We need a child-sized humanoid robot for our own research groups, who study how small children learn by looking, reaching and handling toys. We build our lab equipment ourselves and our technicians look after it, so changing a motor must be a job for hand tools. This first build has two legs, a trunk, the left arm as far as the wrist, and a head with two camera eyes: 28 driven axes, six in each leg, three in the waist, seven in the arm, three in the neck and three for the eyes. Keep it under 1.1 m tall and 20 kg. Five a year.

It works indoors, held from behind at the pelvis by a stand that we'll drill to suit you, and rests on an office chair. Thighs should come up 80 degrees and knees fold 110. It should lean forward 70 degrees over a table and stay there. Every joint should manage 75 degrees a second. The hand comes from a partner: with a toy in it, count on 0.6 kg, centred 80 mm past the wrist. A second arm and covers follow, so size the legs to push 25 kg up from a crouch on both feet, with the stand only steadying it. A light face, 50 g at most, goes beside the eyes later; nobody knows yet how it will fasten.

The cabinet next to it supplies 48 V and 12 V, and holds the computer and the controllers for the big motors. I'd like to stay under 80,000 euros a robot, parts and labour. We're a small precision machine shop with two fitters and a bench press, and there's no money for moulds or dies at this volume.

**Design reasoning**

## What a crouch and a lean ask for

The 25 kg crouch sizes the legs. The lever at the knee can't exceed the thigh, 176 mm: 25 × 9.81 × 0.176 / 2 = 21.6 N m per knee, for seconds. The hip takes more when the trunk leans forward: with a level thigh, an upright shank and the weight over the toes, 25 × 9.81 × (0.176 + 0.11) / 2 = 35.1 N m. With the weight over the toes, 110 mm ahead of the ankle, each ankle takes 25 × 9.81 × 0.11 / 2 = 13.5 N m.

The lean sizes the waist, and it is continuous. Legs, pelvis and waist are estimated at 12.2 kg, without the rest pads to stay on the safe side, which leaves 12.8 kg above. With its centre taken 0.18 m from the pitch axis, that is 22.6 N m.

The arm has an easy life. The hand, 357 mm from the shoulder, and 1.2 kg of arm make about 3.9 N m, against 7.6 continuous at the elbow and at least 8.5 at the shoulder.

## Nineteen strong axes, nine light ones

| Choice | Taken | Alternative | Why it loses |
|---|---|---|---|
| Knee | 20 N m drive in the shank, ropes at 1.46:1, 27.7 N m | same drive on the joint | 20 N m is under 21.6 |
| Hip pitch and roll | two drives in the pelvis share both axes by rope, 44.6 N m | one drive per axis, in series | 20 N m is under 35.1, and the thigh carries a motor more |
| Waist pitch and roll | two 40 N m drives share both axes, 30.4 N m continuous | two 20 N m drives | 15.2 N m is under 22.6 |
| Reducer | strain wave, rigid ring 5 mm thick | planetary head | two drives must fit in 110 mm of shank |
| Forearm and wrist | three gearmotors, 16 mm across | three small strain-wave drives | 3 × 54 = 162 mm, in a forearm of 137 |

The cost aim decides how many kinds of drive there are. One module design in three sizes covers 19 axes: three large (40 N m peak), fourteen medium (20) and two small (11). The elbow gets a medium module, though a small one would carry its load, because it then shares the ankle's tube cap, bearing ring and drum. Bought gearmotors do the other nine axes.

## A drive 54 mm long that knows its own angle

Each module has a frameless 48 V motor, a 100:1 strain-wave set and an output bearing in turned housings. A rod runs from the output back through the hollow rotor shaft and carries a magnet to the encoder board, so the reading is of the output, absolute within a turn.

A whole leg or the chest hangs on a medium module, so that size has crossed rollers. They bear 61 N m of tilt, against the hip's peak of 45 and the 50 that a load at the shoulder, at the waist's peak torque, puts on the yaw module.

Knee and ankle modules lie back to back in the shank. From knee axis to ankle axis that takes 37 + 54 + 54 + 29 = 174 mm, which sets the shank at 176.

## Ropes instead of motors on the joints

The ropes are 1.8 mm steel, breaking at 3.4 kN, 2 mm at the waist and 0.7 mm at the wrist. Except at the waist, pulleys at right angles have two steps, and one rope per step joins each pair, so they drive each other like bevel gears without backlash. Among the 1.8 mm ropes the worst pull is at shoulder yaw: 20 × 1.24 × 0.95 / 0.0129 = 1.8 kN, 54 % of breaking.

Rope ends are swaged balls and studs in open slots, so a rope is laid in, not threaded through. A sleeve nut, reached from the rim, tensions each limb loop. Needle bearings stand beside the ropes at hip, knee, ankle, waist pitch and shoulder.

In the chest, the large module turns shoulder pitch directly, because the ropes for roll and yaw also push back on that axis. The other two modules drive sleeves around it. The slowest joint with a medium module is shoulder roll, 180 / 1.65 = 109 degrees a second.

## Wrist, neck and eyes

Two gearmotors share the wrist's axes by 0.7 mm ropes: 0.96 N m continuous, against 0.6 × 9.81 × 0.08 = 0.47. With the wrist fully bent, the forearm's turn needs 0.43 N m of its 0.5. The hand bolts to four M2 threads, 8 mm square.

The neck is a chain of three gearmotors. Toothed belts move the eyes; their motors slide on plates to tension them. As the face's fastening is open, the brackets offer two: a flat to bond to on the right, a ring to tie to on the left.

## Materials and making

| Pieces | Material | Process |
|---|---|---|
| Housings, pelvis plates, rest pads, thigh, chest, head frames | aluminium 6061-T6 | turned or milled |
| Pulleys, crosses, yokes, upper arm, output flanges | aluminium 7075-T6 | turned, milled |
| Hip axle, pulley pins, pitch shaft, trunnion, forearm gears | 42CrMo4 | turned; gears hobbed |
| Waist stubs | 16MnCr5 | turned, case-hardened, ground |
| Rotor shafts, encoder rods, other pins | stainless 303 | turned |
| Eyeballs, face brackets | PA12 | printed in nylon powder |
| Boards | FR4 | etched, reflowed |

At five a year every metal piece we make comes from bar and plate. Deep windows in thigh and hip yoke have corner radii of 4.5 mm or more, so that a long cutter reaches in. The waist stubs are hard because needles run directly on them. One hip block, turned over, serves the other side.

Motors, gear sets, bearings, gearmotors, ropes, belts, cameras and the inertial sensor are bought.

## Leads that follow the legs

Each module has one 4.5 mm lead with motor phases and a data pair. Leads run outside the frame, with slack loops at shoulder, hip and knee. The modules' leads end in two sockets on the pelvis deck and one loose plug; the gearmotors' supply has a socket of its own, and the sensors a plug. Three boards on the head drive the gearmotors.

On a chair the pelvis lies on its back. There the sockets stand out 75 mm behind the hip axis and the leads 99, but the hip blocks only 58. Each block therefore carries a rest pad: a post 12 mm thick, which passes between the leads, and a plate of 60 × 87 mm whose back lies at 109. The plate begins 64 mm above the hip axis: at 46, a thigh that swings back past the 44° its controller allows would strike it before the pelvis floor. The stand is screwed to the same plates, so it comes off for the chair, while two people hold the robot.

## Building it with a bench press

A press needs an anvil. The output flange is therefore pressed into its bearing while the bearing cap is open behind; later only the thin flexible cup would back it. Where no anvil reaches, as at the hip pins, the journal is 0.02 mm under its ring and is bonded.

Order: modules on the bench; hip axle with wheels and crosses; legs; waist and deck; chest and shoulder; arm; head; leads; rest pads. For service the ropes are let out and the pieces in front of a module come off; then it unscrews from its neighbours. It is changed whole, as its stator is bonded in. The large pivot pins have an M4 thread for a puller.

## Check against the brief

| Target | Verdict |
|---|---|
| 28 axes | met: 19 modules, 9 gearmotors |
| Under 1.1 m | met: about 0.96 m upright, over the head's boards |
| Under 20 kg | not shown yet: budget 15.8 kg, pieces add up to about 17.8 without brakes, which must fit in the 2.2 left; to be weighed |
| Thighs 80°, knees 110° | met: 96° (90° with the thigh turned), 125° |
| Lean 70° and hold | range met, 84°; holding to be tested, 22.6 of 30.4 N m on estimated masses |
| 75°/s | 90°/s at the slowest, neck and wrist; to be tested under load |
| 0.6 kg hand | met: tightest at forearm turn, 0.43 of 0.5 N m |
| 25 kg crouch | to be tested: knee 21.6 of 27.7 N m peak, hip 35.1 of 44.6 and ankle 13.5 of 19, but only 11.1, 17.9 and 7.6 continuous |
| 48 V and 12 V | met for the motors; encoders, cameras and sensors also need 5 V from the cabinet's controllers and computer, which the lab has yet to confirm |
| Stand | met: four M5 threads in the rest pads' backs, 94 mm apart across and 18 mm apart in height, clear of the leads |
| Rest on an office chair | to be tested once the waist has its brakes: the rest pads stand out 109 mm, the leads 99, and reach 151 mm up the pelvis, past the waist axis at 144, over which the trunk sits; the robot must sit at the seat's front edge, as the slack loops behind the thighs hang about as low as the pads; its feet must stand on a footrest 0.2 m below the seat, as with free feet its centre of mass, estimated at 20 mm behind the hip axis, lies ahead of the pads' plates, which begin at 64, and it would tip forward off the chair |
| Motor change by hand tools | missed at shoulder, neck, wrist and forearm turn, elsewhere to be tested: bonded pins need a puller, and the shoulder's sleeves heat as well; there, bearing rings and trunnion must be clamped instead of bonded, and room and grip for that have to be worked out; two neck motors sit behind pressed plugs, which must slide in and be held by screws instead, as their thin walls have no room for puller threads, and capstans, forearm pinion and neck spigot are bonded to their motors' shafts, where clamps must replace the bond |
| Face | to be tested: two brackets are ready, but they sit on the eye carrier, so the face will tilt with the eyes; if the research groups don't want that, the brackets must move to the spine |
| Second arm | open: the legs' 25 kg allow for it, but the chest has no seat for it, and the left arm's modules reach 42 mm past the middle, into its room; a chest for both arms has to be worked out |
| 80,000 euros | not costed; shared modules, gearmotors and no tooling serve it, but parts and hours must be added up before release |

Trade-offs I accept, except where I say what must change:
- There are no brakes, so without power the robot sags. Nobody's hands may end up under the trunk, and that is missed so far: both waist drives must get spring-applied brakes, with leads of their own, that together hold the drives' 30.4 N m, as the lean's 22.6 is an estimate; in a crouch the stand must catch the pelvis, by a stop that has to be worked out with those who build the stand. For the brakes a place on the rotor shaft has to be found, as encoder rod and board lie behind it; they also make these drives longer, so the hanging arm's room beside them has to be checked.
- With thighs raised 90° the legs spread only 50° each.
- Six rope drums can pass a full turn, so the robot must be switched on in its seated pose. From another pose a hip or the shoulder could drive off the wrong way, so the controllers keep the 48 V off until the encoders of hips and shoulder read the seated one, and no other pose within the joints' ranges gives them all these readings; the waist, once its brakes hold it, may start from any lean.
- Leaning forward, the neck needs about 0.9 × 9.81 × 0.1 = 0.88 N m of its 1.0, and the face adds 0.05 × 9.81 × 0.13 = 0.06. That leaves too little on an estimated mass, and nothing for covers on the head: it has to be weighed, and for covers the neck must get a stronger gearmotor or a balancing spring.
- The tightest step for its rope, at the shoulder, is 24 mm across, 13 rope diameters. Rope life there has to be tested.

The model that follows has neither the waist's brakes, nor the stand's catch, nor a clamped shoulder. Brakes and catch hold up its release; the shoulder, and the gearmotors' plugs and bonds, have to be settled before their parts are cut.

design.py (build123d, millimetres) builds the pieces and their assembly, and ends with product, the parts list, where each made piece names the folder of its shop programs. Its other words: bodies: what moves as one, the first standing still; joins: how the copies of a body hold; joints: a tree, each at 0 in the pose drawn; stops: copies that meet at the end of a range; couples: gears, screws, belts and cables; cables: drawn only; order: each copy with the way it comes from, and how far; show: about six seconds of the product at work; stands: false if it is held, hung or bolted down; mounted: what a wall, door or bench holds; yearly: how many are made in a year; spec: the ratings, loads, sizes and flows of such a product; drives: what moves each axis; tools: tool points with their payload. Part 1 of 6:

FILE: design.py
import math
from collections import namedtuple
from contextlib import contextmanager

from build123d import *


# Links are drawn upright: x to the robot's left, y to its back, z up.
X, Y, Z = Vector(1, 0, 0), Vector(0, 1, 0), Vector(0, 0, 1)
CUT = Mode.SUBTRACT

# ---- Skeleton
HIP_X, WAIST_Z, WAIST_ROLL_Z = 47, 144, 32
THIGH, SHANK, ANKLE_DROP = 176, 176, 24
SHOULDER_X, SHOULDER_Z, SHOULDER_SKEW = 110, 141, 15
UPPER_ARM, FOREARM = 140, 137
NECK_Z, NECK_ROLL_Z = 195, 33
EYE_X, EYE_Y, EYE_Z = 34, -54, 86
SEAT_HEIGHT, RECLINE = 296, 84  # the hip axis above the floor; the pelvis lies on its back

# Under this prototype's wide pelvis the hips have less, which the controller keeps to by their absolute encoders: pitch to 96 (90 with the thigh turned), and roll
# to 95 within 22 degrees of pitch, to 82 at 45, to 66 at 67, and to 50 at 90
AXES = {
    "waist pitch": (81, -22, 84), "waist roll": (0, -39, 39), "waist yaw": (-11, -59, 59),
    "shoulder pitch": (-18, -95, 10), "shoulder roll": (22, 0, 160), "shoulder yaw": (25, -37, 80), "elbow": (8, 5, 106),
    "forearm turn": (0, -60, 60), "wrist flexion": (0, -65, 10), "wrist deviation": (0, -25, 25),
    "neck pitch": (-3, -40, 30), "neck roll": (0, -70, 60), "neck yaw": (-1, -55, 55),
    "eye tilt": (0, -35, 15), "left eye pan": (0, -50, 50), "right eye pan": (0, -50, 50),
    "left hip pitch": (-12, -44, 132), "left hip roll": (9, -17, 119), "left hip yaw": (0, -79, 79),
    "left knee": (-68, -125, 0), "left ankle pitch": (-9, -42, 21), "left ankle roll": (0, -24, 24),
    "right hip pitch": (-11, -44, 132), "right hip roll": (17, -17, 119), "right hip yaw": (4, -79, 79),
    "right knee": (-64, -125, 0), "right ankle pitch": (-21, -42, 21), "right ankle roll": (0, -24, 24),
}
OVERRUN, TRACK_PLAY = 0.5, 0.3  # a stop pin meets the end of its track that many degrees past the range

# ---- Screws: pitch, clearance hole, cap head, counterbore, countersunk head. Class 12.9, countersunk and button heads 10.9; all set with thread locker
Thread = namedtuple("Thread", "pitch clear head bore sunk")
METRIC = {1.6: Thread(0.35, 1.8, 3, 3.2, 3.2), 2: Thread(0.4, 2.4, 3.8, 4.2, 4.5), 3: Thread(0.5, 3.4, 5.5, 6, 6.7), 4: Thread(0.7, 4.5, 7, 8, 9), 5: Thread(0.8, 5.5, 8.5, 10, 11.2)}
LEAD_IN, PRESS, SNUG, SLIP = 0.3, 0.04, 0.01, 0.04  # snug: the seat of a ball bearing, N7
SMALL_PRESS, DOWEL_PRESS = 0.025, 0.02  # H7/s6 on pins of 4 to 6; a hardened dowel's hole is reamed that much under
BOND_PLAY = 0.02  # off a journal where no anvil can back the press: it slides in, degreased, and retaining compound of medium strength fills the gap
CUP_PRESS, END_PLAY = 0.035, 0.2  # R6, for a drawn cup in aluminium; at each end of a loose spacer, and behind a rotor shaft's collar

# ---- Bearings: bore, outside, width, flange across, flange thick, grams
Bearing = namedtuple("Bearing", "name bore od width flange lip grams kind", defaults=(0, 0, 0, "shielded ball bearing"))
B688, B693, B6700 = Bearing("688", 8, 16, 5), Bearing("693", 3, 8, 4, grams=0.8), Bearing("6700", 10, 15, 4, grams=1.9)
B6803, B6805, B6901 = Bearing("6803", 17, 26, 5), Bearing("6805", 25, 37, 7), Bearing("6901", 12, 24, 6)
B6706, B6709, B6806 = Bearing("6706", 30, 37, 4, grams=8), Bearing("6709", 45, 55, 6, grams=25), Bearing("6806", 30, 42, 7, grams=26)
B3801 = Bearing("3801", 12, 21, 7, grams=8, kind="double-row ball bearing")  # it carries the head; in the forearm a 6901 stands 15 below it, and the pair takes the tilt
F683, F684 = Bearing("F683", 3, 7, 3, 8.1, 0.75, 0.5), Bearing("F684", 4, 9, 4, 10.3, 1, 1)
F6706, F6800, F6900 = Bearing("F6706", 30, 37, 4, 39, 1, 9), Bearing("F6800", 10, 19, 5, 21, 1, 6), Bearing("F6900", 10, 22, 6, 25, 1.5, 11)
# Needle bearings stand next to the ropes of legs, waist pitch and shoulder, which pull with 1.2 to 3.2 kN at peak torque; their static ratings are 7.9, 9.4, 9.7 and 15 kN.
# The elbow's ropes put 1 kN on an F6900, which bears 1.27.
HK1312, HK1512, HK1612, HK2512 = NEEDLES = [Bearing(n, d, D, 12, grams=g, kind="drawn cup needle bearing with inner ring")
                                            for n, d, D, g in (("HK1312", 10, 19, 14), ("HK1512", 12, 21, 17), ("HK1612", 12, 22, 21), ("HK2512", 20, 32, 38))]
STUB_CUP = Bearing("HK1512", 15, 21, 12, grams=11, kind="drawn cup needle bearing")  # its needles run on the hardened stubs of the waist
# The crossed rollers bear 61 N m of tilt. The hip's peak torque is 45; the waist's, against a load at the shoulder, leaves 50 at the yaw module.
RB2508 = Bearing("RB2508", 25, 41, 8, grams=50, kind="crossed roller bearing")
WASHER_T, SHIM_T = 1.5, 0.5  # lined thrust washers beside the needles; shims between inner rings

# ---- Drive modules. The output points to +z, the bearing cap's face is z = 0
Module = namedtuple("Module", "name od tail tail_pcd ring ring_pcd face_pcd cup hub_pcd pilot bearing sunk stator rotor wire_r rated peak gear_grams motor_grams")
LARGE = Module("Large", 64, 64, 56, 60, 54, 54, 43, 24, 8, B6806, 7, 48, 28, 19, 16, 40, 100, 130)
MEDIUM = Module("Medium", 54, 54, 46, 50, 44, 48, 35, 17, 8, RB2508, 7, 38, 22, 15, 8, 20, 60, 80)  # its bearing stands proud, and pilots it in its bracket
SMALL = Module("Small", 46, 39, 32, 40, 35, 35, 28, 11.5, 5, B6803, 5, 25, 15, 10.2, 4, 11, 45, 30)
GEAR_RATIO, JOINT_SPEED = 100, 180
BRACKET, OUTPUT = 4, 5  # thickness of what a module is screwed to; its output face
CAP_END, RING_TOP, RING_END, CUP_FLOOR, WAVE_TOP = -16, -14, -19, -11.5, -13.5
FRONT_BEARING, WALL_END, STATOR_TOP, STATOR_END = -20.5, -25.5, -26.5, -39.5
HOUSING_END, REAR_BEARING, PLATE_END, LID_END, LID_FLOOR, TIE_HEAD = -41, -45, -48, -54, 1.2, 3.5
SHAFT_D, ROTOR_LENGTH, MAGNET_D, MAGNET_H, ENCODER_ROD = 10, 10, 6, 2.5, 3
MAGNET_Z, MAGNET_CUP_D, MAGNET_CUP_L = REAR_BEARING - 0.5, 7.7, 5  # a solid disc, 1.2 from the encoder's Hall elements, which get 45 to 75 mT
CLAMP_GAP = 0.2  # between a medium cap and its bracket, so that the screws squeeze the crossed rollers' split outer ring, which is 0 to 0.1 under its width
CHIP_ROOM = (12.4, -1.4, 7.3, 2)  # in the bearing plate, for the board's parts: half its width, from y, to y, deep
BOARD_X, BOARD_Y, BOARD_T, PAD_X, PAD_Y, LID_ROOM = 13.2, 8, 1, 6, -6, 11.5  # the room in the lid reaches on past the board, for the plugs
LEAD_HOLE, LEAD_SLOT, SLOT_END, BUSH_L = 3.8, 6, 12, 3
MOTOR_LEAD, STATOR_LEAD, TIE_BORE = 4.5, 2.8, 4
LEAD_Z = PLATE_END - LEAD_SLOT / 2 - 0.1
HUB_PIN, HUB_PIN_L, HUB_PIN_ANGLE = 3, 20, 90  # one dowel through cup, flange and what they drive
DOWEL, DOWEL_L = 4, 10  # in pairs, they carry the torque from each pulley to its link
YAW_STOP_R, PITCH_STOP_R, PITCH_STOP_ANGLE, SHORT_DOWEL_L = 16.5, 19, 45, 8
CROSS_PIN = 4  # through the shoulder's pitch shaft and trunnion
SLEEVE_SCREW_Z, PLATE_SCREW_Z, PLATE_SCREW_X = -23, -11.3, 7.5
TUBE_D, FLAT, PLATE_T = 57, 26, 4  # the tubes of shank and upper arm, the flats on their caps, the plates on these

# ---- Rope drives: two steps on each pulley, one rope on each step
# The ropes are 8 x 19 with a steel core, and break at 3.4, 4.2 and 0.4 kN. Peak torque takes 54 % of that at shoulder yaw, 50 % at waist roll, and 43 % or less elsewhere.
ROPE, WAIST_ROPE, WRIST_ROPE = 1.8, 2, 0.7
STEP_GAP, STEP_EDGE = 0.2, 0.1  # a rope runs on and off 0.7 from the end of its step, whose edge is only just broken
ROPE_EFFICIENCY, GROOVE_LANE = 0.95, 0.95  # the efficiency is that of one stage
DRUM_STEPS, KNEE_STEPS, ANKLE_STEPS, HIP_STEPS = (14.3, 18), (21.3, 26.7), (14.3, 18), (20.3, 24)
INNER_STEPS, OUTER_STEPS, NOSE = (12, 15), (20.7, 22.5), 19.2  # roll sleeve and roll pulley reach in to NOSE, to make room for their balls
PULLEY_T, PULLEY_PCD, PULLEY_PINS, CHEEK_T, PIN_D, PIN_HEAD = 9, 22, (180, 270), 5.5, 12, 15
ELBOW_PULLEY_T, SMALL_PULLEY_SCREWS = 9.5, (45, 225, 315)  # in the pulleys of ankle and elbow the rope's nut takes the fourth screw's place

# ---- Legs
KNEE_CAP, ANKLE_CAP = 37, 29  # from the joint's axis to the module's cap
BLOCK_X, FORK_IN, FORK_OUT = 13, 14.5, 29
KNEE_TOP, KNEE_BOTTOM, KNEE_SCREW_Z, ANKLE_TOP, ANKLE_BOTTOM = 14, -20, 4, 13.5, -12
KNEE_STOP, KNEE_STOP_L, KNEE_STOP_R, KNEE_STOP_ANGLE = 5, 18, 15.5, 330
KNEE_TOP_SCREW, SHANK_BAND, SHANK_STEP = -17, 11, 0.25  # a screw on top of the knee block; the shank tube is turned down between two bands
THIGH_CAP, THIGH_TOP, THIGH_W, THIGH_CHAMFER, THIGH_BOLT, KNEE_R, ARCH_TOP = -59.5, -63.5, 60, 8, 21.5, 26.5, 56
ARCH_X, ANKLE_CHEEK = 16.5, 20.5  # clear of the ropes on the drums
ANKLE_R, ANKLE_WALL, ANKLE_END, ANKLE_FLOOR, ANKLE_HUB_R = 21, 33, 38, -7.5, 12.5
SOLE_TOP, SOLE_T, SOLE_W, TOE, HEEL = -24, 5, 53, -110, 48
FOOT_CAP, HEEL_POST, HEEL_FOOT = -ANKLE_END - OUTPUT, 39.5, 7.5

# ---- Pelvis and hips
PELVIS_X, PELVIS_Y, FLOOR_Z, FLOOR_T = 93, 58, 42, 5
SOCKET_X, SOCKET_Y, SOCKET, INLET = 44, 57, (54, 36, 16), (22, 14, 10)
CORNER = (21, 23)  # cut off the pelvis plates
ROPE_SLOT, ROPE_SLOT_Y, ROPE_SLOT_PITCH = (9, 6), 16.5, 40  # each hip rope has a short slot in the floor, which stays whole under the posts
DECK_GAP = 28  # half the deck's opening for the waist
HIP_BLOCK, HIP_MOTOR_Y, HIP_MOTOR_Z, DECK_Z, DECK_T = 56, 28.5, 76, 105, 4
REST_Y, REST_T, REST_X, REST_LOW, REST_HIGH = 103, 6, 30, -12, 75  # the rest pads' plates lie behind sockets and leads, which reach 99, and above a thigh that swings back; heights from the hip block's middle
REST_POST, REST_GRIP, REST_FOOT = 6, 9, -26  # half the post's thickness, which passes between the leads; what its screws clamp; the foot's lower end
CROSS_X, CROSS_FRONT, CROSS_REAR, CROSS_Z = 17, -19, 28, 13.5
HIP_WHEEL_END, HIP_ROPE_X, HIP_WHEEL_R, HIP_DRUM_R, DRUM_T = 37, 33, 20, 16, 9
HIP_POST_X, HIP_POST_R, HIP_POST_FOOT, MIDDLE_POST = 86, 12, 14, 8
YOKE_IN, YOKE_R, YOKE_NECK, YOKE_FLOOR, YOKE_COLLAR = 29.5, 15.5, 12, -48.5, 50  # slim cheeks and posts pass each other when the thigh is raised and spread

# ---- Waist
WAIST_CAP, WAIST_PULLEY_T, WAIST_ROPE_X, WAIST_ROPE_Y = 43.5, 5, 36, 30
CARRIER_X, CARRIER_FRONT, CARRIER_REAR, CARRIER_R, CARRIER_TOP, CARRIER_CHIN = 31.5, -36, 43.5, 13, -5, -19
UPSTAND_T, UPSTAND_TOP = 8, 9  # behind the idler the carrier rises, so that the rear lug lies on a face 22 high
STUB_FLANGE, STUB_FLANGE_T, STUB_SUNK, STUB_BORE, STUB_END = 32, 2.5, 2, 8, 0.5  # the two stubs end that far from the middle
STUB_JOURNAL, STUB_RELIEF = STUB_CUP.bore - 0.01, 2  # h5, case-hardened and ground; the wheel runs out in the relief
WAIST_CHEEK, WAIST_CHEEK_T, WAIST_TONGUE, TONGUE_ROOT, YAW_CAP, WAIST_RING_D = 27.5, 6.5, 21, 8, 52, 76
REAR_CHEEK, REAR_CHEEK_HEAD, REAR_LUG_T = 35, 9, 9  # behind the idler
LUG_R, CHEEK_LIP, FRONT_CHEEK_T = 14, 1, 8

# ---- Chest and shoulder, along the skewed pitch axis
CHEST_CAP, CHEST_START, CHEST_END, CHEST_TOP, CHEST_Y = 12, -18, 54, 175, 35
LOW_Y, LOW_Z, LOW_R, HIGH_R = 28, 87, 29, 34
COLLAR_D, COLLAR_END, YAW_WHEEL_R, ROLL_WHEEL_R = 61, 76, 20, 27
FLUTE_D, FLUTE_L, FLUTE_DEPTH, FLUTE_STEP = 8, 10, 1.2, 18
YAW_ROPE_X, ROLL_ROPE_X = 30, 41
KEY_HOLE, KEY_HOLES = 4.5, ((YAW_ROPE_X - GROOVE_LANE, 15.2), (ROLL_ROPE_X - GROOVE_LANE, 22.5))
SHOULDER_CHEEK, SHOULDER_CHEEK_T, SHOULDER_R, ROLL_PCD, ROLL_SCREWS = 26, 5, 20, 28, (90, 210, 330)
ARM_BASE_TOP, ARM_BASE_END, ARM_STEM_PCD, TRUNNION_R = -25, -40, 14, 10.7
ARM_NECK_D, ARM_WASHER_D, ARM_FLOOR_T = 38, 36, 4  # the base reaches down into the upper arm, for two needle bearings
ARM_STEM_END = ARM_BASE_TOP - 2 * (HK2512.width + WASHER_T)
ROLL_PINS, ARM_PIN, ARM_PINS, IDLER_START, SLEEVE_LIP = (30, 150), 3, (0, 180), 10, 8.5
NOSE_BEARINGS = 4  # side by side behind the roll sleeve's lip, they share the pull of its ropes

# ---- Gearmotors: across, long, shaft, shaft length, screw circle, screw, grams, and the motor with its encoder behind the gearhead
Gearmotor = namedtuple("Gearmotor", "name d length shaft reach pcd m grams label tail", defaults=(None,))
NECK_MOTOR = Gearmotor("Neck motor", 22, 30, 6, 10.5, 15, 2, 95, "brushed DC gear motor, gearhead 22 x 30, 415:1, motor 17 x 24, 12 V 3 W, with encoder and flush socket", (17, 24))
YAW_MOTOR = Gearmotor("Yaw motor", 16, 26, 4, 16, 11.5, 2, 50, "brushed DC gear motor, gearhead 16 x 26, 370:1, motor 17 x 18, 12 V 2 W, with encoder", (17, 18))
TURN_MOTOR = Gearmotor("Turn motor", 16, 27, 4, 10.5, 11.5, 2, 52, "brushed DC gear motor, gearhead 16 x 27, 190:1, motor 15 x 24, 12 V 3 W, with encoder", (15, 24))
WRIST_MOTOR = Gearmotor("Wrist motor", 16, 27, 3, 10.5, 11.5, 2, 50, "brushed DC gear motor, gearhead 16 x 27, 159:1, motor 15 x 24, 12 V 3 W, with encoder", (15, 24))
MOTOR_PLUG, PLUG_PROUD, PLUG_FROM_END = (7.8, 2.8, 5), 1.5, 3.5  # a neck motor's lead is plugged into its side after the journal has gone over its tail
EYE_MOTOR = Gearmotor("Eye motor", 13, 60, 3, 11, 9.5, 2, 32, "brushed DC gear motor 13 x 60, 12 V 1 W, 66:1, with encoder")

# ---- Forearm and wrist
ELBOW_R, ELBOW_END, SPIGOT_D = 14, 24, 14.5
TURN_WALL, MOUTH, MOUTH_D, SPIGOT_CAP_T, SPIGOT_CAP_PCD = 2, 4, 27, 1.2, 8  # a hub's mouth reaches past its bearing, and carries the screws that hold the outer ring
HUB_T = MOUTH + B3801.width + SPIGOT_CAP_T + 0.3 + TURN_WALL
SMALL_STOP, KEEPER_R, KEEPER_SWEEP = 2, 8, 17  # the stop pin of a spigot meets a keeper screw that many degrees before its axis
FOREARM_TOP, ROD_TOP, ROD_END, ROD_PCD, ROD_D = -22.2, -43, -113, 33, 5
# The turn motor lies behind the wrist motors, with 3 free at each tail. Its pinion runs round a gear on the elbow's spigot, below the second bearing
HUB_SPACER, HUB_NECK, HUB_FOOT, HUB_FOOT_T, HUB_END, DISC_D, DISC_T, DISC_RIM = 9, 27.5, 42, 3, -56, 45, 3, 1.5
GEAR_MODULE, GEAR_TEETH, PINION_TEETH, GEAR_WIDTH, BACKLASH, GEAR_PCD, GEAR_PILOT, PINION_HUB = 0.5, 40, 20, 3.5, 0.03, 7, 1, 3.6
TURN_MOTOR_Y, GEAR_END = GEAR_MODULE * (GEAR_TEETH + PINION_TEETH) / 2, HUB_END + 0.4
LOWER_BEARING = FOREARM_TOP - MOUTH - B3801.width - HUB_SPACER - B6901.width
WRIST_MOTOR_X, WRIST_PLATE, WRIST_CHEEK, WRIST_CHEEK_T, WRIST_CUBE = 8.3, 4, 17.5, 3.5, 6.9
CAPSTAN_STEPS, WHEEL_STEPS, WRIST_STEPS, WRIST_GAP = (5.5, 6.5), (13, 15.3), (8, 10), 0.15
WRIST_IN, WRIST_STEP = (r + WRIST_GAP for r in WRIST_STEPS)
CAPSTAN_END, CAPSTAN_STEP = (r + WRIST_GAP for r in WHEEL_STEPS)
WHEEL_STEP = WRIST_MOTOR_X + CAPSTAN_STEPS[1] + WRIST_GAP
WRIST_RIM, WRIST_OUT, WRIST_STOP_R, CAPSTAN_TOP, CAPSTAN_SCREW = 12, 17, 6.2, 19.6, 18.1
PALM_CHEEK, PALM_CHEEK_T, PALM_FRONT, PALM_SCREW_Z, PALM_FOOT = 13, 3, -11.5, -5.7, 6.5
WRIST_RATED, WRIST_PEAK = 0.96, 1.6  # the two motors give 0.23 and 0.39 N m each

# ---- Neck and head
NECK_SCREW_X, NECK_JOURNAL, NECK_BUSH, PLUG_D, PLUG_T = 7, 20, 22, 23, 6
NECK_STOP, NECK_STOP_R, SLIT, SLIT_END, CLAMP_Z, CLAMP_SEAT = 3, 11.5, 1.5, -7.5, 7, 5
NECK_R, NECK_HALF, NECK_WALL, NECK_CHEEK, NECK_CHEEK_T, NECK_SCREW_Z, NECK_BASE = 13, 21, 4, 21.5, 6, -17, -20
GUARD_OUT, GUARD_W, GUARD_LEG, GUARD_TOP = 14, 10, 5, 12.5  # its web stands 2 clear of the pitch motor's tail
HEAD_BASE, HEAD_BASE_T, SPINE_X, SPINE_FRONT, SPINE_REAR, SPINE_POST, SPINE_WINDOW, SPINE_TOP = 21, 10, 7, -73, 24, 9, 77, 96
HEAD_MOUTH = HEAD_BASE + HEAD_BASE_T - HUB_T
TILT_AXLE, TILT_MOTOR_Y, PAN_MOTOR_Y, TRAY_TOP, TRAY_T, TRAY_X = 14, 57.9, 32.5, -31, 9, 49  # centres for belts of 75 and 50 teeth
MOTOR_PLATE_W, MOTOR_PLATE_T, PLATE_BOLT_Y, BELT_TAKE_UP = 15, 3, (10.5, 15.5), 1  # an eye motor slides either way on its plate, to tension the belt
EYE_STOP_R, TILT_STOP_ANGLE, TILT_ARM_X, TILT_ARM_T = 7.5, -35, -14.25, 6
SHAFT_FLAT, BRACKET_T, MXL, PULLEY_SCREW_Z = 0.4, 4, 2.032, 1.2
EYE_D, LENS_D, CAMERA_D, EYE_STEM = 38, 15, 20, -27
BELT_W, BELT_T, PULLEY_W, EYE_PULLEY_D, MOTOR_PULLEY_D = 3.2, 0.8, 6, 12.4, 9.8  # MXL, 20 and 16 teeth
DECK_THICK, RACK_X, RACK_Y, RACK_MIDDLE, FIRST_POST, NEXT_POST, STUD = 4, 11, 36, -22, 22, 9, 4
DRIVER_W, DRIVER_L, DRIVER_T, PORT_PITCH = 30, 80, 1.6, 20
EAR_X, EAR_TOP, EAR_BAR_Z, EAR_T = 58, 128, 56, 4
ARM_BOARD, ARM_BOARD_Z, ARM_FLAT = (19, 15.5), -66, 28


# ---- Patterns
def around(d, angles, z=0.0):
    return [Vector(d / 2 * math.cos(math.radians(a)), d / 2 * math.sin(math.radians(a)), z) for a in angles]


def grid(xs, ys, zs):
    xs, ys, zs = (v if isinstance(v, tuple) else (v,) for v in (xs, ys, zs))
    return [Vector(x, y, z) for x in xs for y in ys for z in zs]


def both(v):
    return (-v, v)


def aim(at, way, x=None):
    """The place at a point whose z points that way."""
    return Plane(Vector(at), x_dir=x or (Y if abs(way.X) > 0.9 else X), z_dir=way).location


def upright(at, way):
    """The same, with y pointing up."""
    return aim(at, way, Z.cross(way))


def moved(place, points):
    return [(place * Pos(p)).position for p in points]


def turned(place, way):
    return (place * Pos(way)).position - place.position


FOUR, THREE, SKEWED_FOUR = (45, 135, 225, 315), (30, 150, 270), (30, 120, 210, 300)
THIGH_BOLTS = grid(both(THIGH_BOLT), both(THIGH_BOLT), 0)
BLOCK_BOLTS = [(15, -52), (15, 52), (-15, 52)]  # in the hip block, x outward
REST_BOLTS = grid(0, PELVIS_Y, both(22))  # in the back of each hip block
STAND_BOLTS = grid(0, REST_Y + REST_T, (-6, 12))  # in the back of each rest pad
POST_BOLTS, SADDLE_BOLTS = both(9.5), grid((50, 84), both(26), 0)
FOOT_BOLTS, HEEL_BOLTS = grid(both(21), FOOT_CAP - 5, 0), grid(both(7), HEEL_POST + HEEL_FOOT / 2, 0)
FRONT_LUG, REAR_LUG = (grid(both(7), 0, -14), grid(0, 0, -9)), (grid(both(7), 0, -9) + grid(0, 0, 4), grid(both(8.5), 0, 2))  # screws, dowels
RING_BOLTS = grid(both(13), both(WAIST_CHEEK + WAIST_CHEEK_T / 2), 0)
CHEST_BOLTS = [(-30.5, 168.5), (30.5, 168.5), (0, 63.5)]
SOCKET_BOLTS, INLET_BOLTS = grid(both(22), -14, 0), grid(both(8), 0, 0)
GUARD_BOLTS = grid(-NECK_CHEEK - CHEEK_T, both(GUARD_W / 4), -16)
NECK_BOLTS, DISC_BOLTS = grid(both(9), both(27), 0), around(35, (0, 180, 270))
YOKE_BOLTS, YOKE_PINS = grid(both(15), 0, -33), grid(both(7.5), 0, -33)
BOARD_BOLTS, ELBOW_PIN_X, ELBOW_PIN_Z = grid(both(9.7), -4.6, 0), 6.5, -4
SPINE_BOLTS = grid(0, (SPINE_FRONT + SPINE_POST / 2, SPINE_REAR - SPINE_POST / 2), 0)
DECK_BOLTS, RACK_BOLTS = grid(0, (-66, 18), 0), grid(both(RACK_X), (RACK_MIDDLE - RACK_Y, RACK_MIDDLE + RACK_Y), 0)
SENSOR_BOLTS = grid(both(RACK_X), (RACK_MIDDLE - 20, RACK_MIDDLE + 20), 0)
EAR_BOLTS, ARM_BOLTS = grid(0, 0, (EAR_BAR_Z - 4, EAR_BAR_Z + 4)), grid(-11.25, (6.5, 11.5), 0)

# ---- Rope ends. The ropes come pre-stretched at 60 % of their breaking load and made up, 0 to 0.5 over length, with a ball or a threaded stud swaged on each end,
# and are laid into slots that are open to a face. From its mouth on the rim a slot curves inward through the angle turn, with the bend's radius, and runs straight on to the ball's pocket.
# One rope of each loop ends in a stud: a shank swaged on over grip, whose square slides in the slot and cannot turn, then a thread. A key reaches its sleeve nut from the rim.
# The ropes are drawn taut, with one diameter of thread in the nut; take_up is still free, and they can be let out by slack.
# Behind its square an M4 stud has a round neck under the fine thread's core, which draws into the nut. The drum loops of hips and shoulder, up to 520 long, use 3.5 of their 5 of take-up:
# 2 for a pretension of 590 N, half their peak pull, 0.5 for what settles after pre-stretching, and 1 for the two ropes' lengths.
# At peak torque an M4 stud carries 1.3 kN at most (200 MPa in its neck, which swaging hardens to a yield over 500), and the waist's M5, with both motors stalled, 2.7 kN (190 MPa); each breaks later than its rope.
# Their hardened nuts bear all round on a hardened washer (134 and 196 MPa). It lies on two equal shoulders, one each side of the rope (119 and 137 MPa), so nothing bends the stud.
# shank: the waist's balls are drawn out so much, for a longer grip; flats, square: across the stud's square, and its length; key: its way in; seat, washer: the washer's width and thickness
Fitting = namedtuple("Fitting", "ball shank bend slot m pitch flats square grip take_up slack nut socket hexagon key relief seat washer")
LIMB_END = Fitting(4.8, 0, 5, 2.2, 4, 0.5, 3.4, 3, 9, 5, 0.5, 5.6, 2, 2, 2.8, 1.5, 5.6, 1)
WAIST_END = Fitting(4.8, 5.2, 5, 2.2, 5, METRIC[5].pitch, 5, 12, 14, 5, 1, 6.8, 3, 2.5, 3.5, 2, 8, 2)
WRIST_END = Fitting(2.4, 0, 2, 1, 1.6, METRIC[1.6].pitch, 1.6, 3.5, 3.5, 1.5, 0.3, 2.4, 1.1, 0.9, 1.5, 0, 0, 0)
Anchor = namedtuple("Anchor", "mouth r z face hand turn run stud ball", defaults=(110, 0, False, 0))  # hand: 1 if the rope comes to the mouth anticlockwise
SLEEVE_BALL = 4  # smaller, for the thin wall of the roll sleeve
LANE, WRIST_LANE, NUT_LANE = LIMB_END.ball / 2, WRIST_END.ball / 2, LIMB_END.nut / 2  # a ball or nut lies flush with its face


def stud_end(mouth, r, z, face, hand, turn, run=0):
    return Anchor(mouth, r, z, face, hand, turn, run, stud=True)


def thread_of(fitting):
    """The length of thread in a nut."""
    return fitting.m + fitting.take_up


def slot_shoulder(fitting):
    """Where the washer bears, or at the wrist the nut, from the start of the stud's slot."""
    return fitting.slack + fitting.square + fitting.take_up


def nut_seat(fitting):
    return slot_shoulder(fitting) + fitting.washer


def stud_length(fitting):
    return nut_seat(fitting) + fitting.m - fitting.slack


def rope_of(piece):
    """The rope's diameter and its fittings."""
    return (WRIST_ROPE, WRIST_END) if piece.startswith(("Wrist", "Capstan")) else (WAIST_ROPE, WAIST_END) if piece.startswith("Waist") else (ROPE, LIMB_END)


def on_slot(piece, end, turn, run=0):
    """Point and heading of a rope that has turned so far from its mouth, and has then run straight on."""
    d, fitting = rope_of(piece)
    out, heading = around(2, (end.mouth + end.hand * turn, end.mouth + end.hand * (turn + 90)))
    return around(2 * (end.r + d / 2 - fitting.bend), [end.mouth], end.z)[0] + out * fitting.bend + heading * run, heading


def drum_heights(steps, cap):
    return [cap - OUTPUT - r - STEP_GAP for r in steps]


def drum_ends(steps, cap):
    high = drum_heights(steps, cap)[0]
    return [Anchor(241, DRUM_STEPS[0], high - LANE, high, 1), Anchor(201, DRUM_STEPS[1], LANE, 0, -1, 125)]


def pulley_ends(steps, small, large, turn, thick=PULLEY_T, run=0):
    return [Anchor(small, steps[0], LANE, 0, -1), stud_end(large, steps[1], thick - NUT_LANE, thick, 1, turn, run)]


def groove_ends(rope, top):
    """Of a plain drum, whose ropes take more than a turn."""
    return [Anchor(270 + 65 * hand, HIP_DRUM_R, max(rope - 2 * hand, LANE), top if rope - 2 * hand > LANE else 0, hand) for hand in (1, -1)]


def wheel_ends(mouth, r, rope, face, stud_turn, stud_run=0, **ball):
    """The stud lies in the lane next to the face, sunk so far that it and its slot stay clear of the other rope."""
    near = 1 if face > rope else -1
    return [Anchor(-hand * mouth, r, rope + hand * GROOVE_LANE, face, hand, **({"turn": stud_turn, "run": stud_run, "stud": True} if hand == near else ball)) for hand in (1, -1)]


SHAFT_START = CHEST_CAP + OUTPUT - SHOULDER_X  # along the pitch axis, from the shoulder's centre
YAW_SLEEVE_START, ROLL_SLEEVE_START = SHAFT_START + 9, ROLL_ROPE_X - SHOULDER_X - 4
(HIP_FACE, HIP_RISER), (INNER_FACE, INNER_RISER), (OUTER_FACE, OUTER_RISER) = ([r + STEP_GAP for r in steps] for steps in (HIP_STEPS, INNER_STEPS, OUTER_STEPS))
DRUM_GROOVES = {"Hip drum": (HIP_ROPE_X - HIP_BLOCK / 2 + BRACKET - OUTPUT, DRUM_T),
                **{f"Shoulder {name} drum": (x - CHEST_CAP - OUTPUT, x - CHEST_CAP - OUTPUT + DRUM_T / 2) for name, x in (("yaw", YAW_ROPE_X), ("roll", ROLL_ROPE_X))}}
ENDS = {
    "Knee drum": drum_ends(KNEE_STEPS, KNEE_CAP), "Ankle drum": drum_ends(ANKLE_STEPS, ANKLE_CAP),
    "Knee pulley": pulley_ends(KNEE_STEPS, 197, 220, 57, run=5), "Ankle pulley": pulley_ends(ANKLE_STEPS, 29, 39, 67), "Elbow pulley": pulley_ends(ANKLE_STEPS, 29, 39, 67, ELBOW_PULLEY_T),
    "Hip pulley": [*pulley_ends(HIP_STEPS, 48, 42, 53, run=2), *pulley_ends(HIP_STEPS, 228, 222, 53, run=2)],
    **{piece: groove_ends(*heights) for piece, heights in DRUM_GROOVES.items()},
    "Hip wheel": [Anchor(-145, HIP_STEPS[0], HIP_FACE + LANE, HIP_FACE, -1, 100), Anchor(145, HIP_STEPS[1], HIP_RISER + 2, HIP_FACE, 1), *wheel_ends(105, HIP_WHEEL_R, HIP_ROPE_X, HIP_WHEEL_END, 50, turn=100)],
    "Waist pulley": [Anchor(150 * hand, WAIST_ROPE_Y - WAIST_ROPE / 2, WAIST_PULLEY_T / 2, WAIST_PULLEY_T, hand) for hand in (1, -1)],
    "Waist cheek": [stud_end(44, WAIST_ROPE_X - WAIST_ROPE / 2, WAIST_END.nut / 2, 0, 1, 156), Anchor(136, WAIST_ROPE_X - WAIST_ROPE / 2, WAIST_ROPE_Y - WAIST_CHEEK, 0, -1)],
    "Yaw sleeve": [Anchor(226, INNER_STEPS[0], -INNER_FACE - 2.1, -INNER_FACE, 1, 62, 7), Anchor(230, INNER_STEPS[1], -INNER_RISER - 2, -INNER_FACE, -1, 110, 2),
                   *wheel_ends(74, YAW_WHEEL_R, YAW_ROPE_X - SHOULDER_X, YAW_SLEEVE_START, 50, turn=100)],
    "Roll sleeve": [Anchor(95, OUTER_STEPS[0], -NOSE - 2.5, -NOSE, 1, 38.5, 10, ball=SLEEVE_BALL), Anchor(55, OUTER_STEPS[1], -OUTER_RISER - 1.5, -NOSE, -1, 45, 13, ball=SLEEVE_BALL),
                    *wheel_ends(110, ROLL_WHEEL_R, ROLL_ROPE_X - SHOULDER_X, ROLL_SLEEVE_START, 40, 2.5, turn=38, run=12)],
    "Roll pulley": [Anchor(8, OUTER_STEPS[0], NOSE + 2.5, NOSE, -1), stud_end(211, OUTER_STEPS[1], SHOULDER_CHEEK - NUT_LANE, SHOULDER_CHEEK, 1, 59, 2)],
    "Arm pulley": [Anchor(35, INNER_STEPS[0], -INNER_FACE - 2.1, -INNER_FACE, -1), stud_end(185, INNER_STEPS[1], -INNER_RISER - 1.4, -INNER_FACE, 1, 77)],
    "Wrist wheel": [Anchor(80, WRIST_STEPS[0], WRIST_IN + WRIST_LANE, WRIST_IN, -1), stud_end(280, WRIST_STEPS[1], WRIST_STEP + 0.95, WRIST_IN, 1, 60),
                    Anchor(-75, WHEEL_STEPS[0], WHEEL_STEP - 0.6, WRIST_OUT, -1), stud_end(75, WHEEL_STEPS[1], WHEEL_STEP + 0.75, WRIST_OUT, 1, 54)],
    "Wrist pulley": [end for a in (0, 180) for end in (Anchor(a - 38, WRIST_STEPS[0], WRIST_IN + WRIST_LANE, WRIST_IN, -1), Anchor(a + 40, WRIST_STEPS[1], PALM_CHEEK - WRIST_LANE, PALM_CHEEK, 1))],
    "Capstan": [Anchor(165, CAPSTAN_STEPS[0], -CAPSTAN_END - WRIST_LANE, -CAPSTAN_END, 1, 120), Anchor(-160, CAPSTAN_STEPS[1], -CAPSTAN_STEP - 1.15, -CAPSTAN_TOP, -1, 120)],
}

# ---- Features. The turned outline and the holes of a piece are listed as they are made, for its programs.
FEATURES = []


def at_x(x):
    return Plane.YZ.offset(x)


def at_y(y):
    """Sketch in x and z; it is extruded toward the front."""
    return Plane.XZ.offset(-y)


def at_z(z):
    return Plane.XY.offset(z)


def outline(corners, mode=Mode.ADD):
    """A polygon in the open sketch; a third number rounds that corner."""
    points, runs = [Vector(*c[:2]) for c in corners], []
    for k, (p, c) in enumerate(zip(points, corners)):
        a, b = (points[k - 1] - p).normalized(), (points[(k + 1) % len(points)] - p).normalized()
        r, half = c[2] if len(c) > 2 else 0, math.radians(a.get_angle(b)) / 2
        runs.append((p + a * r / math.tan(half), p + (a + b).normalized() * (r / math.sin(half) - r), p + b * r / math.tan(half)) if r else (p,))
    edges = []
    for last, run in zip(runs[-1:] + runs, runs):
        if (last[-1] - run[0]).length > 1e-6:
            edges.append(Edge.make_line(last[-1], run[0]))
        if len(run) == 3:
            edges.append(Edge.make_three_point_arc(*run))
    face = Face(Wire(edges))
    add(face if face.normal_at().Z > 0 else -face, mode=mode)


def lug(r, foot):
    """A tongue in the open sketch: round about the origin, square at foot."""
    end = math.copysign(r, -foot)
    outline([(-r, foot), (r, foot), (r, end, r), (-r, end, r)])


def wrapped(circles, mode=Mode.ADD):
    """The outline of a band round circles (x, y, radius), given anticlockwise."""
    centres, ways, edges = [Vector(*c[:2]) for c in circles], [], []
    for k, (p, c) in enumerate(zip(centres, circles)):
        run, r = centres[(k + 1) % len(circles)] - p, circles[(k + 1) % len(circles)][2]
        ways.append(math.atan2(run.Y, run.X) - math.acos((c[2] - r) / run.length))
    rim = lambda k, a: centres[k % len(circles)] + Vector(math.cos(a), math.sin(a)) * circles[k % len(circles)][2]
    for k, a in enumerate(ways):
        edges += [Edge.make_three_point_arc(rim(k, ways[k - 1]), rim(k, a - (a - ways[k - 1]) % math.tau / 2), rim(k, a)), Edge.make_line(rim(k, a), rim(k + 1, a))]
    add(Face(Wire(edges)), mode=mode)


def block(xs, ys, zs, mode=Mode.ADD):
    with Locations((sum(xs) / 2, sum(ys) / 2, sum(zs) / 2)):
        Box(*(abs(b - a) for a, b in (xs, ys, zs)), mode=mode)


def barrel(d, start, way, length, mode=Mode.ADD):
    with Locations(aim(start, way)):
        Cylinder(d / 2, length, align=(Align.CENTER, Align.CENTER, Align.MIN), mode=mode)


def spun(profile):
    """The solid of a profile of (diameter, z) about z."""
    return Solid.revolve(Face(Wire.make_polygon([(d / 2, 0, z) for d, z in profile])), 360, Axis.Z)


def turn(profile, edge=LEAD_IN):
    """Revolves a profile of (diameter, z), with its outer corners chamfered as lead-ins."""
    points = [Vector(d / 2, z) for d, z in profile]
    hand, broken = sum(p.cross(q).Z for p, q in zip(points, points[1:] + points[:1])), []
    for k, p in enumerate(points):
        a, b = points[k - 1] - p, points[(k + 1) % len(points)] - p
        sharp = p.X > 0 and b.cross(a).Z * hand > 0 and abs(a.dot(b)) < 1e-6 and min(a.length, b.length) > 2.6 * edge > 0
        broken += [p + a.normalized() * edge, p + b.normalized() * edge] if sharp else [p]
    FEATURES.append({"kind": "turned", "profile": [(2 * p.X, p.Y) for p in broken]})
    add(spun(FEATURES[-1]["profile"]))


def sunk_in(points, way, wall, **feature):
    """Takes a hole of that wall, (diameter, depth) from its mouth down, out at each point; way points out of the mouth."""
    cutter = spun([(0, 0), *((d, -deep) for d, deep in wall), *([(0, -wall[-1][1])] if wall[-1][0] else [])])
    FEATURES.extend({"at": tuple(p), "way": tuple(way), "wall": wall, **feature} for p in points)
    with Locations(*(aim(p, way) for p in points)):
        add(cutter, mode=CUT)


def drilled(points, way, d, depth, blind=False):
    sunk_in(points, way, [(d, 0), (d, depth), *([(0, depth + 0.18 * d)] if blind else [])], kind="drill", d=d, depth=depth, blind=blind)


def tapped(points, way, m, depth, blind=True):
    core, deep = round(m - METRIC[m].pitch, 2), depth + 2 * METRIC[m].pitch
    sunk_in(points, way, [(m, 0), (m, depth), *([(core, depth), (core, deep), (0, deep + 0.18 * core)] if blind else [])], kind="tap", m=m, d=core, depth=depth, blind=blind)


def cleared(points, way, m, depth):
    drilled(points, way, METRIC[m].clear, depth)


def countersunk(points, way, m, depth):
    t = METRIC[m]
    sunk_in(points, way, [(t.sunk, 0), (t.clear, (t.sunk - t.clear) / 2), (t.clear, depth)], kind="drill", d=t.clear, depth=depth, blind=False, sink=t.sunk)


def counterbored(points, way, m, head, depth):
    t = METRIC[m]
    sunk_in(points, way, [(t.bore, 0), (t.bore, head), (t.clear, head), (t.clear, depth)], kind="drill", d=t.clear, depth=depth, blind=False, counterbore=(t.bore, head))


def well(points, way, d, depth):
    sunk_in(points, way, [(d, 0), (d, depth)], kind="well", d=d, depth=depth, blind=True)


def seat_of(bearing):
    return bearing.od - (CUP_PRESS if bearing in (*NEEDLES, STUB_CUP) else SNUG)


def reamed(points, way, d, depth, blind=False):
    """A seat with a lead-in; a blind one has a flat floor."""
    sunk_in(points, way, [(d + 2 * LEAD_IN, 0), (d, LEAD_IN), (d, depth)], kind="seat", d=d, depth=depth, blind=blind, sink=d + 2 * LEAD_IN)


def pivot_seats(at, way, length):
    """In line, from one side: through for the needle bearing at the far end, and a little wider for the ball bearing at this one."""
    reamed([at], way, seat_of(HK1312), length)
    d, depth = seat_of(F6800), F6800.width
    sunk_in([at], way, [(d, 0), (d, depth)], kind="seat", d=d, depth=depth, blind=True, opened=True)


def dowelled(points, way, d, depth, blind=False):
    """The tight hole of a hardened dowel."""
    reamed(points, way, d - DOWEL_PRESS, depth, blind)


def slotted(path, way, width, depth):
    """A slot with round ends, along lines and arcs that lie in a face; way points out of the face."""
    ends = [path[0] @ 0, *(edge @ 1 for edge in path)]
    FEATURES.append({"kind": "slot", "path": path, "way": tuple(way), "d": width, "depth": depth})
    for edge in path:
        a, m, b = ([edge @ t + (edge % t).cross(way) * side * width / 2 for side in (-1, 1)] for t in (0, 0.5, 1))
        sides = [Edge.make_line(a[k], b[k]) if edge.geom_type == GeomType.LINE else Edge.make_three_point_arc(a[k], m[k], b[k]) for k in (0, 1)]
        add(Solid.extrude(Face(Wire([sides[0], Edge.make_line(*b), sides[1], Edge.make_line(*a)])), -way * depth), mode=CUT)
    for p in ends:
        barrel(width, p, -way, depth, CUT)


def track(place, r, angles, pin, depth):
    """An arc in the face at the place, in which a stop pin runs between two angles and OVERRUN further."""
    beyond = OVERRUN - math.degrees(TRACK_PLAY / r)
    arc = moved(place, around(2 * r, (min(angles) - beyond, sum(angles) / 2, max(angles) + beyond)))
    slotted([Edge.make_three_point_arc(*arc)], turned(place, Z), pin + 2 * TRACK_PLAY, depth)


def swing(joint, middle, way=1):
    """The angles of a pin at both ends of a joint's range; it stands at middle when the robot is upright."""
    return [middle + way * angle for angle in AXES[joint][1:]]


def face_bolts(size, z):
    return around(size.face_pcd, SKEWED_FOUR if size is MEDIUM else FOUR, z)


def bracket_bore(size, stop=False):
    """What clamps a module's outer ring, from the cap's face out. With a stop, a lip reaches in to the output flange."""
    b, proud = size.bearing, size.bearing.width - size.sunk
    lip = [(b.od - 3, proud + 0.4), (b.bore + 3.5, proud + 0.4), (b.bore + 3.5, BRACKET)] if stop else [(b.od - 3, BRACKET)]
    return [*[(b.od + SLIP, 0), (b.od + SLIP, proud)] * (proud > 0), (b.od - 3, proud), *lip]


def module_face(size, place, stop=False):
    """Bore and countersunk holes in what a module is screwed to."""
    with Locations(place):
        add(spun([(0, 0), *bracket_bore(size, stop), (0, BRACKET)]), mode=CUT)
    countersunk(moved(place, face_bolts(size, BRACKET)), turned(place, Z), 3, BRACKET)


def hub_pin(size, z):
    return around(size.hub_pcd, [HUB_PIN_ANGLE], z)


def output_face(size, place, thick):
    """Holes in what is screwed to a module's output, which lies at the place."""
    way, holes = turned(place, Z), moved(place, around(size.hub_pcd, FOUR, thick))
    if thick >= 7:
        counterbored(holes, way, 3, thick - 4, thick)
    else:
        countersunk(holes, way, 3, thick)
    if thick > OUTPUT:
        drilled(moved(place, hub_pin(size, thick)), way, METRIC[3].clear, thick - OUTPUT, blind=True)
    reamed(moved(place, hub_pin(size, 0)), -way, HUB_PIN, min(thick, OUTPUT))


def motor_face(motor, place, wall, angles=(0, 180)):
    """Holes in the wall that a gearmotor is screwed to; its face lies at the place."""
    way = turned(place, Z)
    countersunk(moved(place, around(motor.pcd, angles, wall)), way, motor.m, wall)
    drilled(moved(place, [Z * wall]), way, motor.shaft + 1.5, wall)


def anchors(piece):
    """Slots and pockets for the rope ends of a piece, and the key's way to each nut."""
    fitting = rope_of(piece)[1]
    for end in ENDS[piece]:
        way, lane = Z if end.face > end.z else -Z, abs(end.face - end.z)
        ball, stud, nut = (end.ball or fitting.ball) + 0.2, fitting.flats + 0.1, fitting.nut + 0.2
        at = lambda turn, run=0: on_slot(piece, end, turn, run)[0] + way * lane
        straight = lambda a, b: Edge.make_line(at(end.turn, a), at(end.turn, b))
        run = end.run + (stud / 2 if end.stud else 0)
        slotted([Edge.make_three_point_arc(at(0), at(end.turn / 2), at(end.turn)), *([straight(0, run)] if run else [])], way, fitting.slot, lane + fitting.slot / 2)
        if end.stud:
            seat = end.run + slot_shoulder(fitting)
            nose, tail = seat + (nut / 2 if fitting.relief else math.sqrt(nut ** 2 - stud ** 2) / 2), seat + fitting.washer + thread_of(fitting) + fitting.socket - fitting.nut / 2 + max(0.3, 0.1 * fitting.m)
            p, heading = on_slot(piece, end, end.turn, tail)
            slotted([straight(run - 0.1 * fitting.m, nose)], way, stud, lane + stud / 2)
            slotted([straight(nose, tail)], way, nut, lane + nut / 2)
            if fitting.relief:  # the floor drops before the washer, which so bears on the two sides alone; a small cutter squares these
                slotted([straight(seat, nose)], way, stud, lane + nut / 2)
                across, r = heading.cross(Z), fitting.relief / 2
                corners = [at(end.turn, s) + across * side * out for side in (-1, 1) for s, out in ((nose + r, nut / 2 - r - 0.05), (seat + r, fitting.seat / 2))[::-side]]
                slotted([Edge.make_line(a, b) for a, b in zip(corners, corners[1:])], way, fitting.relief, lane + nut / 2)
            depth = round(math.sqrt((end.r + 1.5) ** 2 - (abs(p.cross(heading).Z) - fitting.key / 2) ** 2) - p.dot(heading), 1)
            if fitting is WRIST_END:
                slotted([straight(tail, tail + depth)], way, fitting.key, lane + fitting.key / 2 + 0.2)
            else:
                drilled([p + heading * depth], heading, fitting.key, depth)
        elif fitting.shank:
            slotted([straight(run, run + fitting.shank)], way, ball, lane + ball / 2)
        else:
            well([at(end.turn, run)], way, ball, max(lane, ball / 2 - 0.1) + ball / 2)


# ======== Drive modules
def cap_face(size):
    return -CLAMP_GAP if size is MEDIUM else 0


def cap_bore(size):
    od, floor = size.bearing.od, -size.sunk
    return [(size.ring + SLIP, CAP_END), (size.ring + SLIP, RING_TOP), (size.cup + 2, RING_TOP), *[(size.cup + 2, floor - 1.5), (od - 3, floor - 1.5), (od - 3, floor)] * (size is not MEDIUM),
            *[(size.cup + 2, floor)] * (size is MEDIUM), (od, floor), (od, cap_face(size))]


def cap_holes(size):
    """The medium bearing is too wide for screws to pass it: ties hold the gear from behind, and the bracket has screws of its own."""
    if size is MEDIUM:
        tapped(around(size.ring_pcd, FOUR, RING_TOP), -Z, 3, 5.3)
        tapped(face_bolts(size, cap_face(size)), Z, 3, 9 + cap_face(size))
    else:
        cleared(face_bolts(size, 0), Z, 3, -RING_TOP)

def lid_bolts(size, z):
    return around(size.tail_pcd, (0, 180) if size is SMALL else THREE, z)


def make_bearing_cap(size):
    with BuildPart() as cap:
        turn([(size.od, cap_face(size)), (size.od, CAP_END), *cap_bore(size)])
        cap_holes(size)
    return cap.part


def make_tube_cap():
    """The medium bearing cap of shank and upper arm, with flats for the plates."""
    with BuildPart() as cap:
        turn([(TUBE_D, cap_face(MEDIUM)), (TUBE_D, CAP_END), *cap_bore(MEDIUM)])
        cap_holes(MEDIUM)
        for side in (-1, 1):
            block((side * FLAT, side * TUBE_D), both(TUBE_D), (CAP_END, 0), CUT)
            tapped(grid(side * FLAT, both(PLATE_SCREW_X), PLATE_SCREW_Z), X * side, 3, 10, blind=False)
            reamed(grid(side * FLAT, both(ELBOW_PIN_X), ELBOW_PIN_Z), X * side, DOWEL, SHORT_DOWEL_L - PLATE_T + 0.5, blind=True)
    return cap.part


def make_motor_housing(size):
    neck = [(size.od, -31), (size.tail, -33)] if size.tail < size.od else []
    with BuildPart() as housing:
        turn([(size.ring + SLIP, CAP_END - 0.2), (size.od, CAP_END - 0.2), *neck, (size.tail, HOUSING_END), (size.stator + SLIP, HOUSING_END), (size.stator + SLIP, STATOR_TOP),
              (size.stator - 3, STATOR_TOP), (size.stator - 3, WALL_END), (seat_of(B688), WALL_END), (seat_of(B688), FRONT_BEARING), (B688.od - 2.5, FRONT_BEARING), (B688.od - 2.5, RING_END - 0.5),
              (size.cup + 2, RING_END - 0.5), (size.cup + 2, RING_END), (size.ring + SLIP, RING_END)])
        tapped(lid_bolts(size, HOUSING_END), -Z, 3, 8)
        if size is MEDIUM:
            cleared(around(size.ring_pcd, FOUR, HOUSING_END), -Z, 3, RING_END - HOUSING_END)
        else:
            tapped(around(size.ring_pcd, FOUR, RING_END), Z, 3, 8)
        for side in (-1, 1) * (size is not SMALL):
            tapped(grid(side * size.od / 2, 0, SLEEVE_SCREW_Z), X * side, 3, 6)
    return housing.part


def make_bearing_plate(size):
    with BuildPart() as plate:
        turn([(seat_of(B6700), STATOR_END - 0.5), (size.stator, STATOR_END - 0.5), (size.stator, HOUSING_END), (size.tail, HOUSING_END), (size.tail, PLATE_END),
              (B6700.od - 2, PLATE_END), (B6700.od - 2, REAR_BEARING), (seat_of(B6700), REAR_BEARING)])
        half, near, far, deep = CHIP_ROOM
        with BuildSketch(at_z(PLATE_END)):
            with Locations((0, (near + far) / 2)):
                RectangleRounded(2 * half, far - near, 1.6)
        extrude(amount=deep, mode=CUT)
        cleared(lid_bolts(size, PLATE_END), -Z, 3, HOUSING_END - PLATE_END)
        tapped([p + Z * PLATE_END for p in BOARD_BOLTS], -Z, 2, 8, blind=False)
        slotted([Edge.make_line(*grid(both(PAD_X), PAD_Y, PLATE_END))], -Z, 3.4, 2.2)  # clears the board's solder joints
        drilled(grid(0, -size.wire_r, PLATE_END), -Z, LEAD_HOLE, 8)  # straight behind the winding, clear of the rotor
        if size is MEDIUM:
            counterbored(around(size.ring_pcd, FOUR, PLATE_END), -Z, 3, TIE_HEAD, HOUSING_END - PLATE_END)
    return plate.part


def make_lid(size):
    with BuildPart() as lid:
        turn([(0, PLATE_END), (size.tail, PLATE_END), (size.tail, LID_END), (0, LID_END)])
        with BuildSketch(at_z(PLATE_END)):
            half = [(4.5, -size.wire_r - 2.5, 2.5), (7.5, -BOARD_Y - 0.5, 2.5), (BOARD_X + 0.3, -BOARD_Y - 0.5, 2.5), (BOARD_X + 0.3, LID_ROOM, 4.5)]
            outline([*half, *((-x, *rest) for x, *rest in half[::-1])])
        extrude(amount=LID_END + LID_FLOOR - PLATE_END, mode=CUT)
        countersunk(lid_bolts(size, LID_END), -Z, 3, PLATE_END - LID_END)
        with BuildSketch(at_z(LID_END)):
            half = [(LEAD_SLOT / 2, SLOT_END - LEAD_SLOT / 2, LEAD_SLOT / 2), (LEAD_SLOT / 2, SLOT_END + BUSH_L + 3), (LEAD_SLOT + 1, 34)]  # it flares beyond the bush
            outline([*half, *((-x, *rest) for x, *rest in half[::-1])])
        extrude(amount=PLATE_END - LID_END, mode=CUT)
    return lid.part


def make_output_flange(size):
    bore, top, foot = size.bearing.bore, size.bearing.width - size.sunk, -size.sunk
    with BuildPart() as flange:
        turn([(0, OUTPUT + 2), (size.pilot - SLIP, OUTPUT + 2), (size.pilot - SLIP, OUTPUT), (bore + 2.5, OUTPUT), (bore + 2.5, top), (bore, top), (bore, foot),
              (size.pilot - SLIP, foot), (size.pilot - SLIP, foot - 2), (0, foot - 2)])
        cleared(around(size.hub_pcd, FOUR, OUTPUT), Z, 3, OUTPUT - foot)
        dowelled(hub_pin(size, OUTPUT), Z, HUB_PIN, OUTPUT - foot)
        reamed([Z * (OUTPUT + 2)], Z, ENCODER_ROD, OUTPUT - foot + 4)
    return flange.part


def make_rotor_shaft():
    """Hollow, for the encoder rod and its cup. The rotor stops on its collar; the end play lies between the collar and the rear bearing."""
    bore, recess, floor = ENCODER_ROD + 0.5, MAGNET_CUP_D + 0.6, REAR_BEARING + MAGNET_CUP_L + 0.5
    collar, front, rear = SHAFT_D + 1.2, (STATOR_TOP + STATOR_END - ROTOR_LENGTH) / 2, REAR_BEARING + B6700.width + END_PLAY
    with BuildPart() as shaft:
        turn([(bore, WAVE_TOP), (B688.bore, WAVE_TOP), (B688.bore, WALL_END), (SHAFT_D - SLIP, WALL_END), (SHAFT_D - SLIP, front), (collar, front), (collar, rear), (B6700.bore, rear),
              (B6700.bore, REAR_BEARING), (recess, REAR_BEARING), (recess, floor), (bore, floor)], 0.2)
        block((B688.bore / 2 - 0.8, B688.bore), both(B688.bore), (RING_END + 0.5, WAVE_TOP), CUT)  # the flat drives the wave generator
    return shaft.part


def make_encoder_rod():
    """Turns with the output flange, and carries the magnet to the encoder board: the reading is absolute."""
    d = ENCODER_ROD - 0.03
    with BuildPart() as rod:
        turn([(0, MAGNET_Z + MAGNET_H), (d, MAGNET_Z + MAGNET_H), (d, OUTPUT + 2), (0, OUTPUT + 2)])
    return rod.part


def make_magnet_cup():
    """Centres the encoder's disc magnet on the rod's end."""
    pocket, floor, top = MAGNET_D + 0.1, MAGNET_Z + MAGNET_H, REAR_BEARING + MAGNET_CUP_L
    with BuildPart() as cup:
        turn([(ENCODER_ROD, top), (MAGNET_CUP_D, top), (MAGNET_CUP_D, REAR_BEARING), (pocket, REAR_BEARING), (pocket, floor), (ENCODER_ROD, floor)], 0.2)
    return cup.part


def make_encoder_board():
    with BuildPart() as board:
        with BuildSketch():
            RectangleRounded(2 * BOARD_X, 2 * BOARD_Y, 1.8)
            with Locations(*BOARD_BOLTS):
                Circle(1.1, mode=CUT)
        extrude(amount=BOARD_T)
    return board.part


def make_bearing_ring():
    """Holds the output bearing in a tube cap."""
    with BuildPart() as ring:
        turn([*bracket_bore(MEDIUM), (TUBE_D, BRACKET), (TUBE_D, 0)])
        for side in (-1, 1):
            block((side * (FLAT - 0.2), side * TUBE_D), both(TUBE_D), (0, BRACKET), CUT)
        countersunk(face_bolts(MEDIUM, BRACKET), Z, 3, BRACKET)
    return ring.part
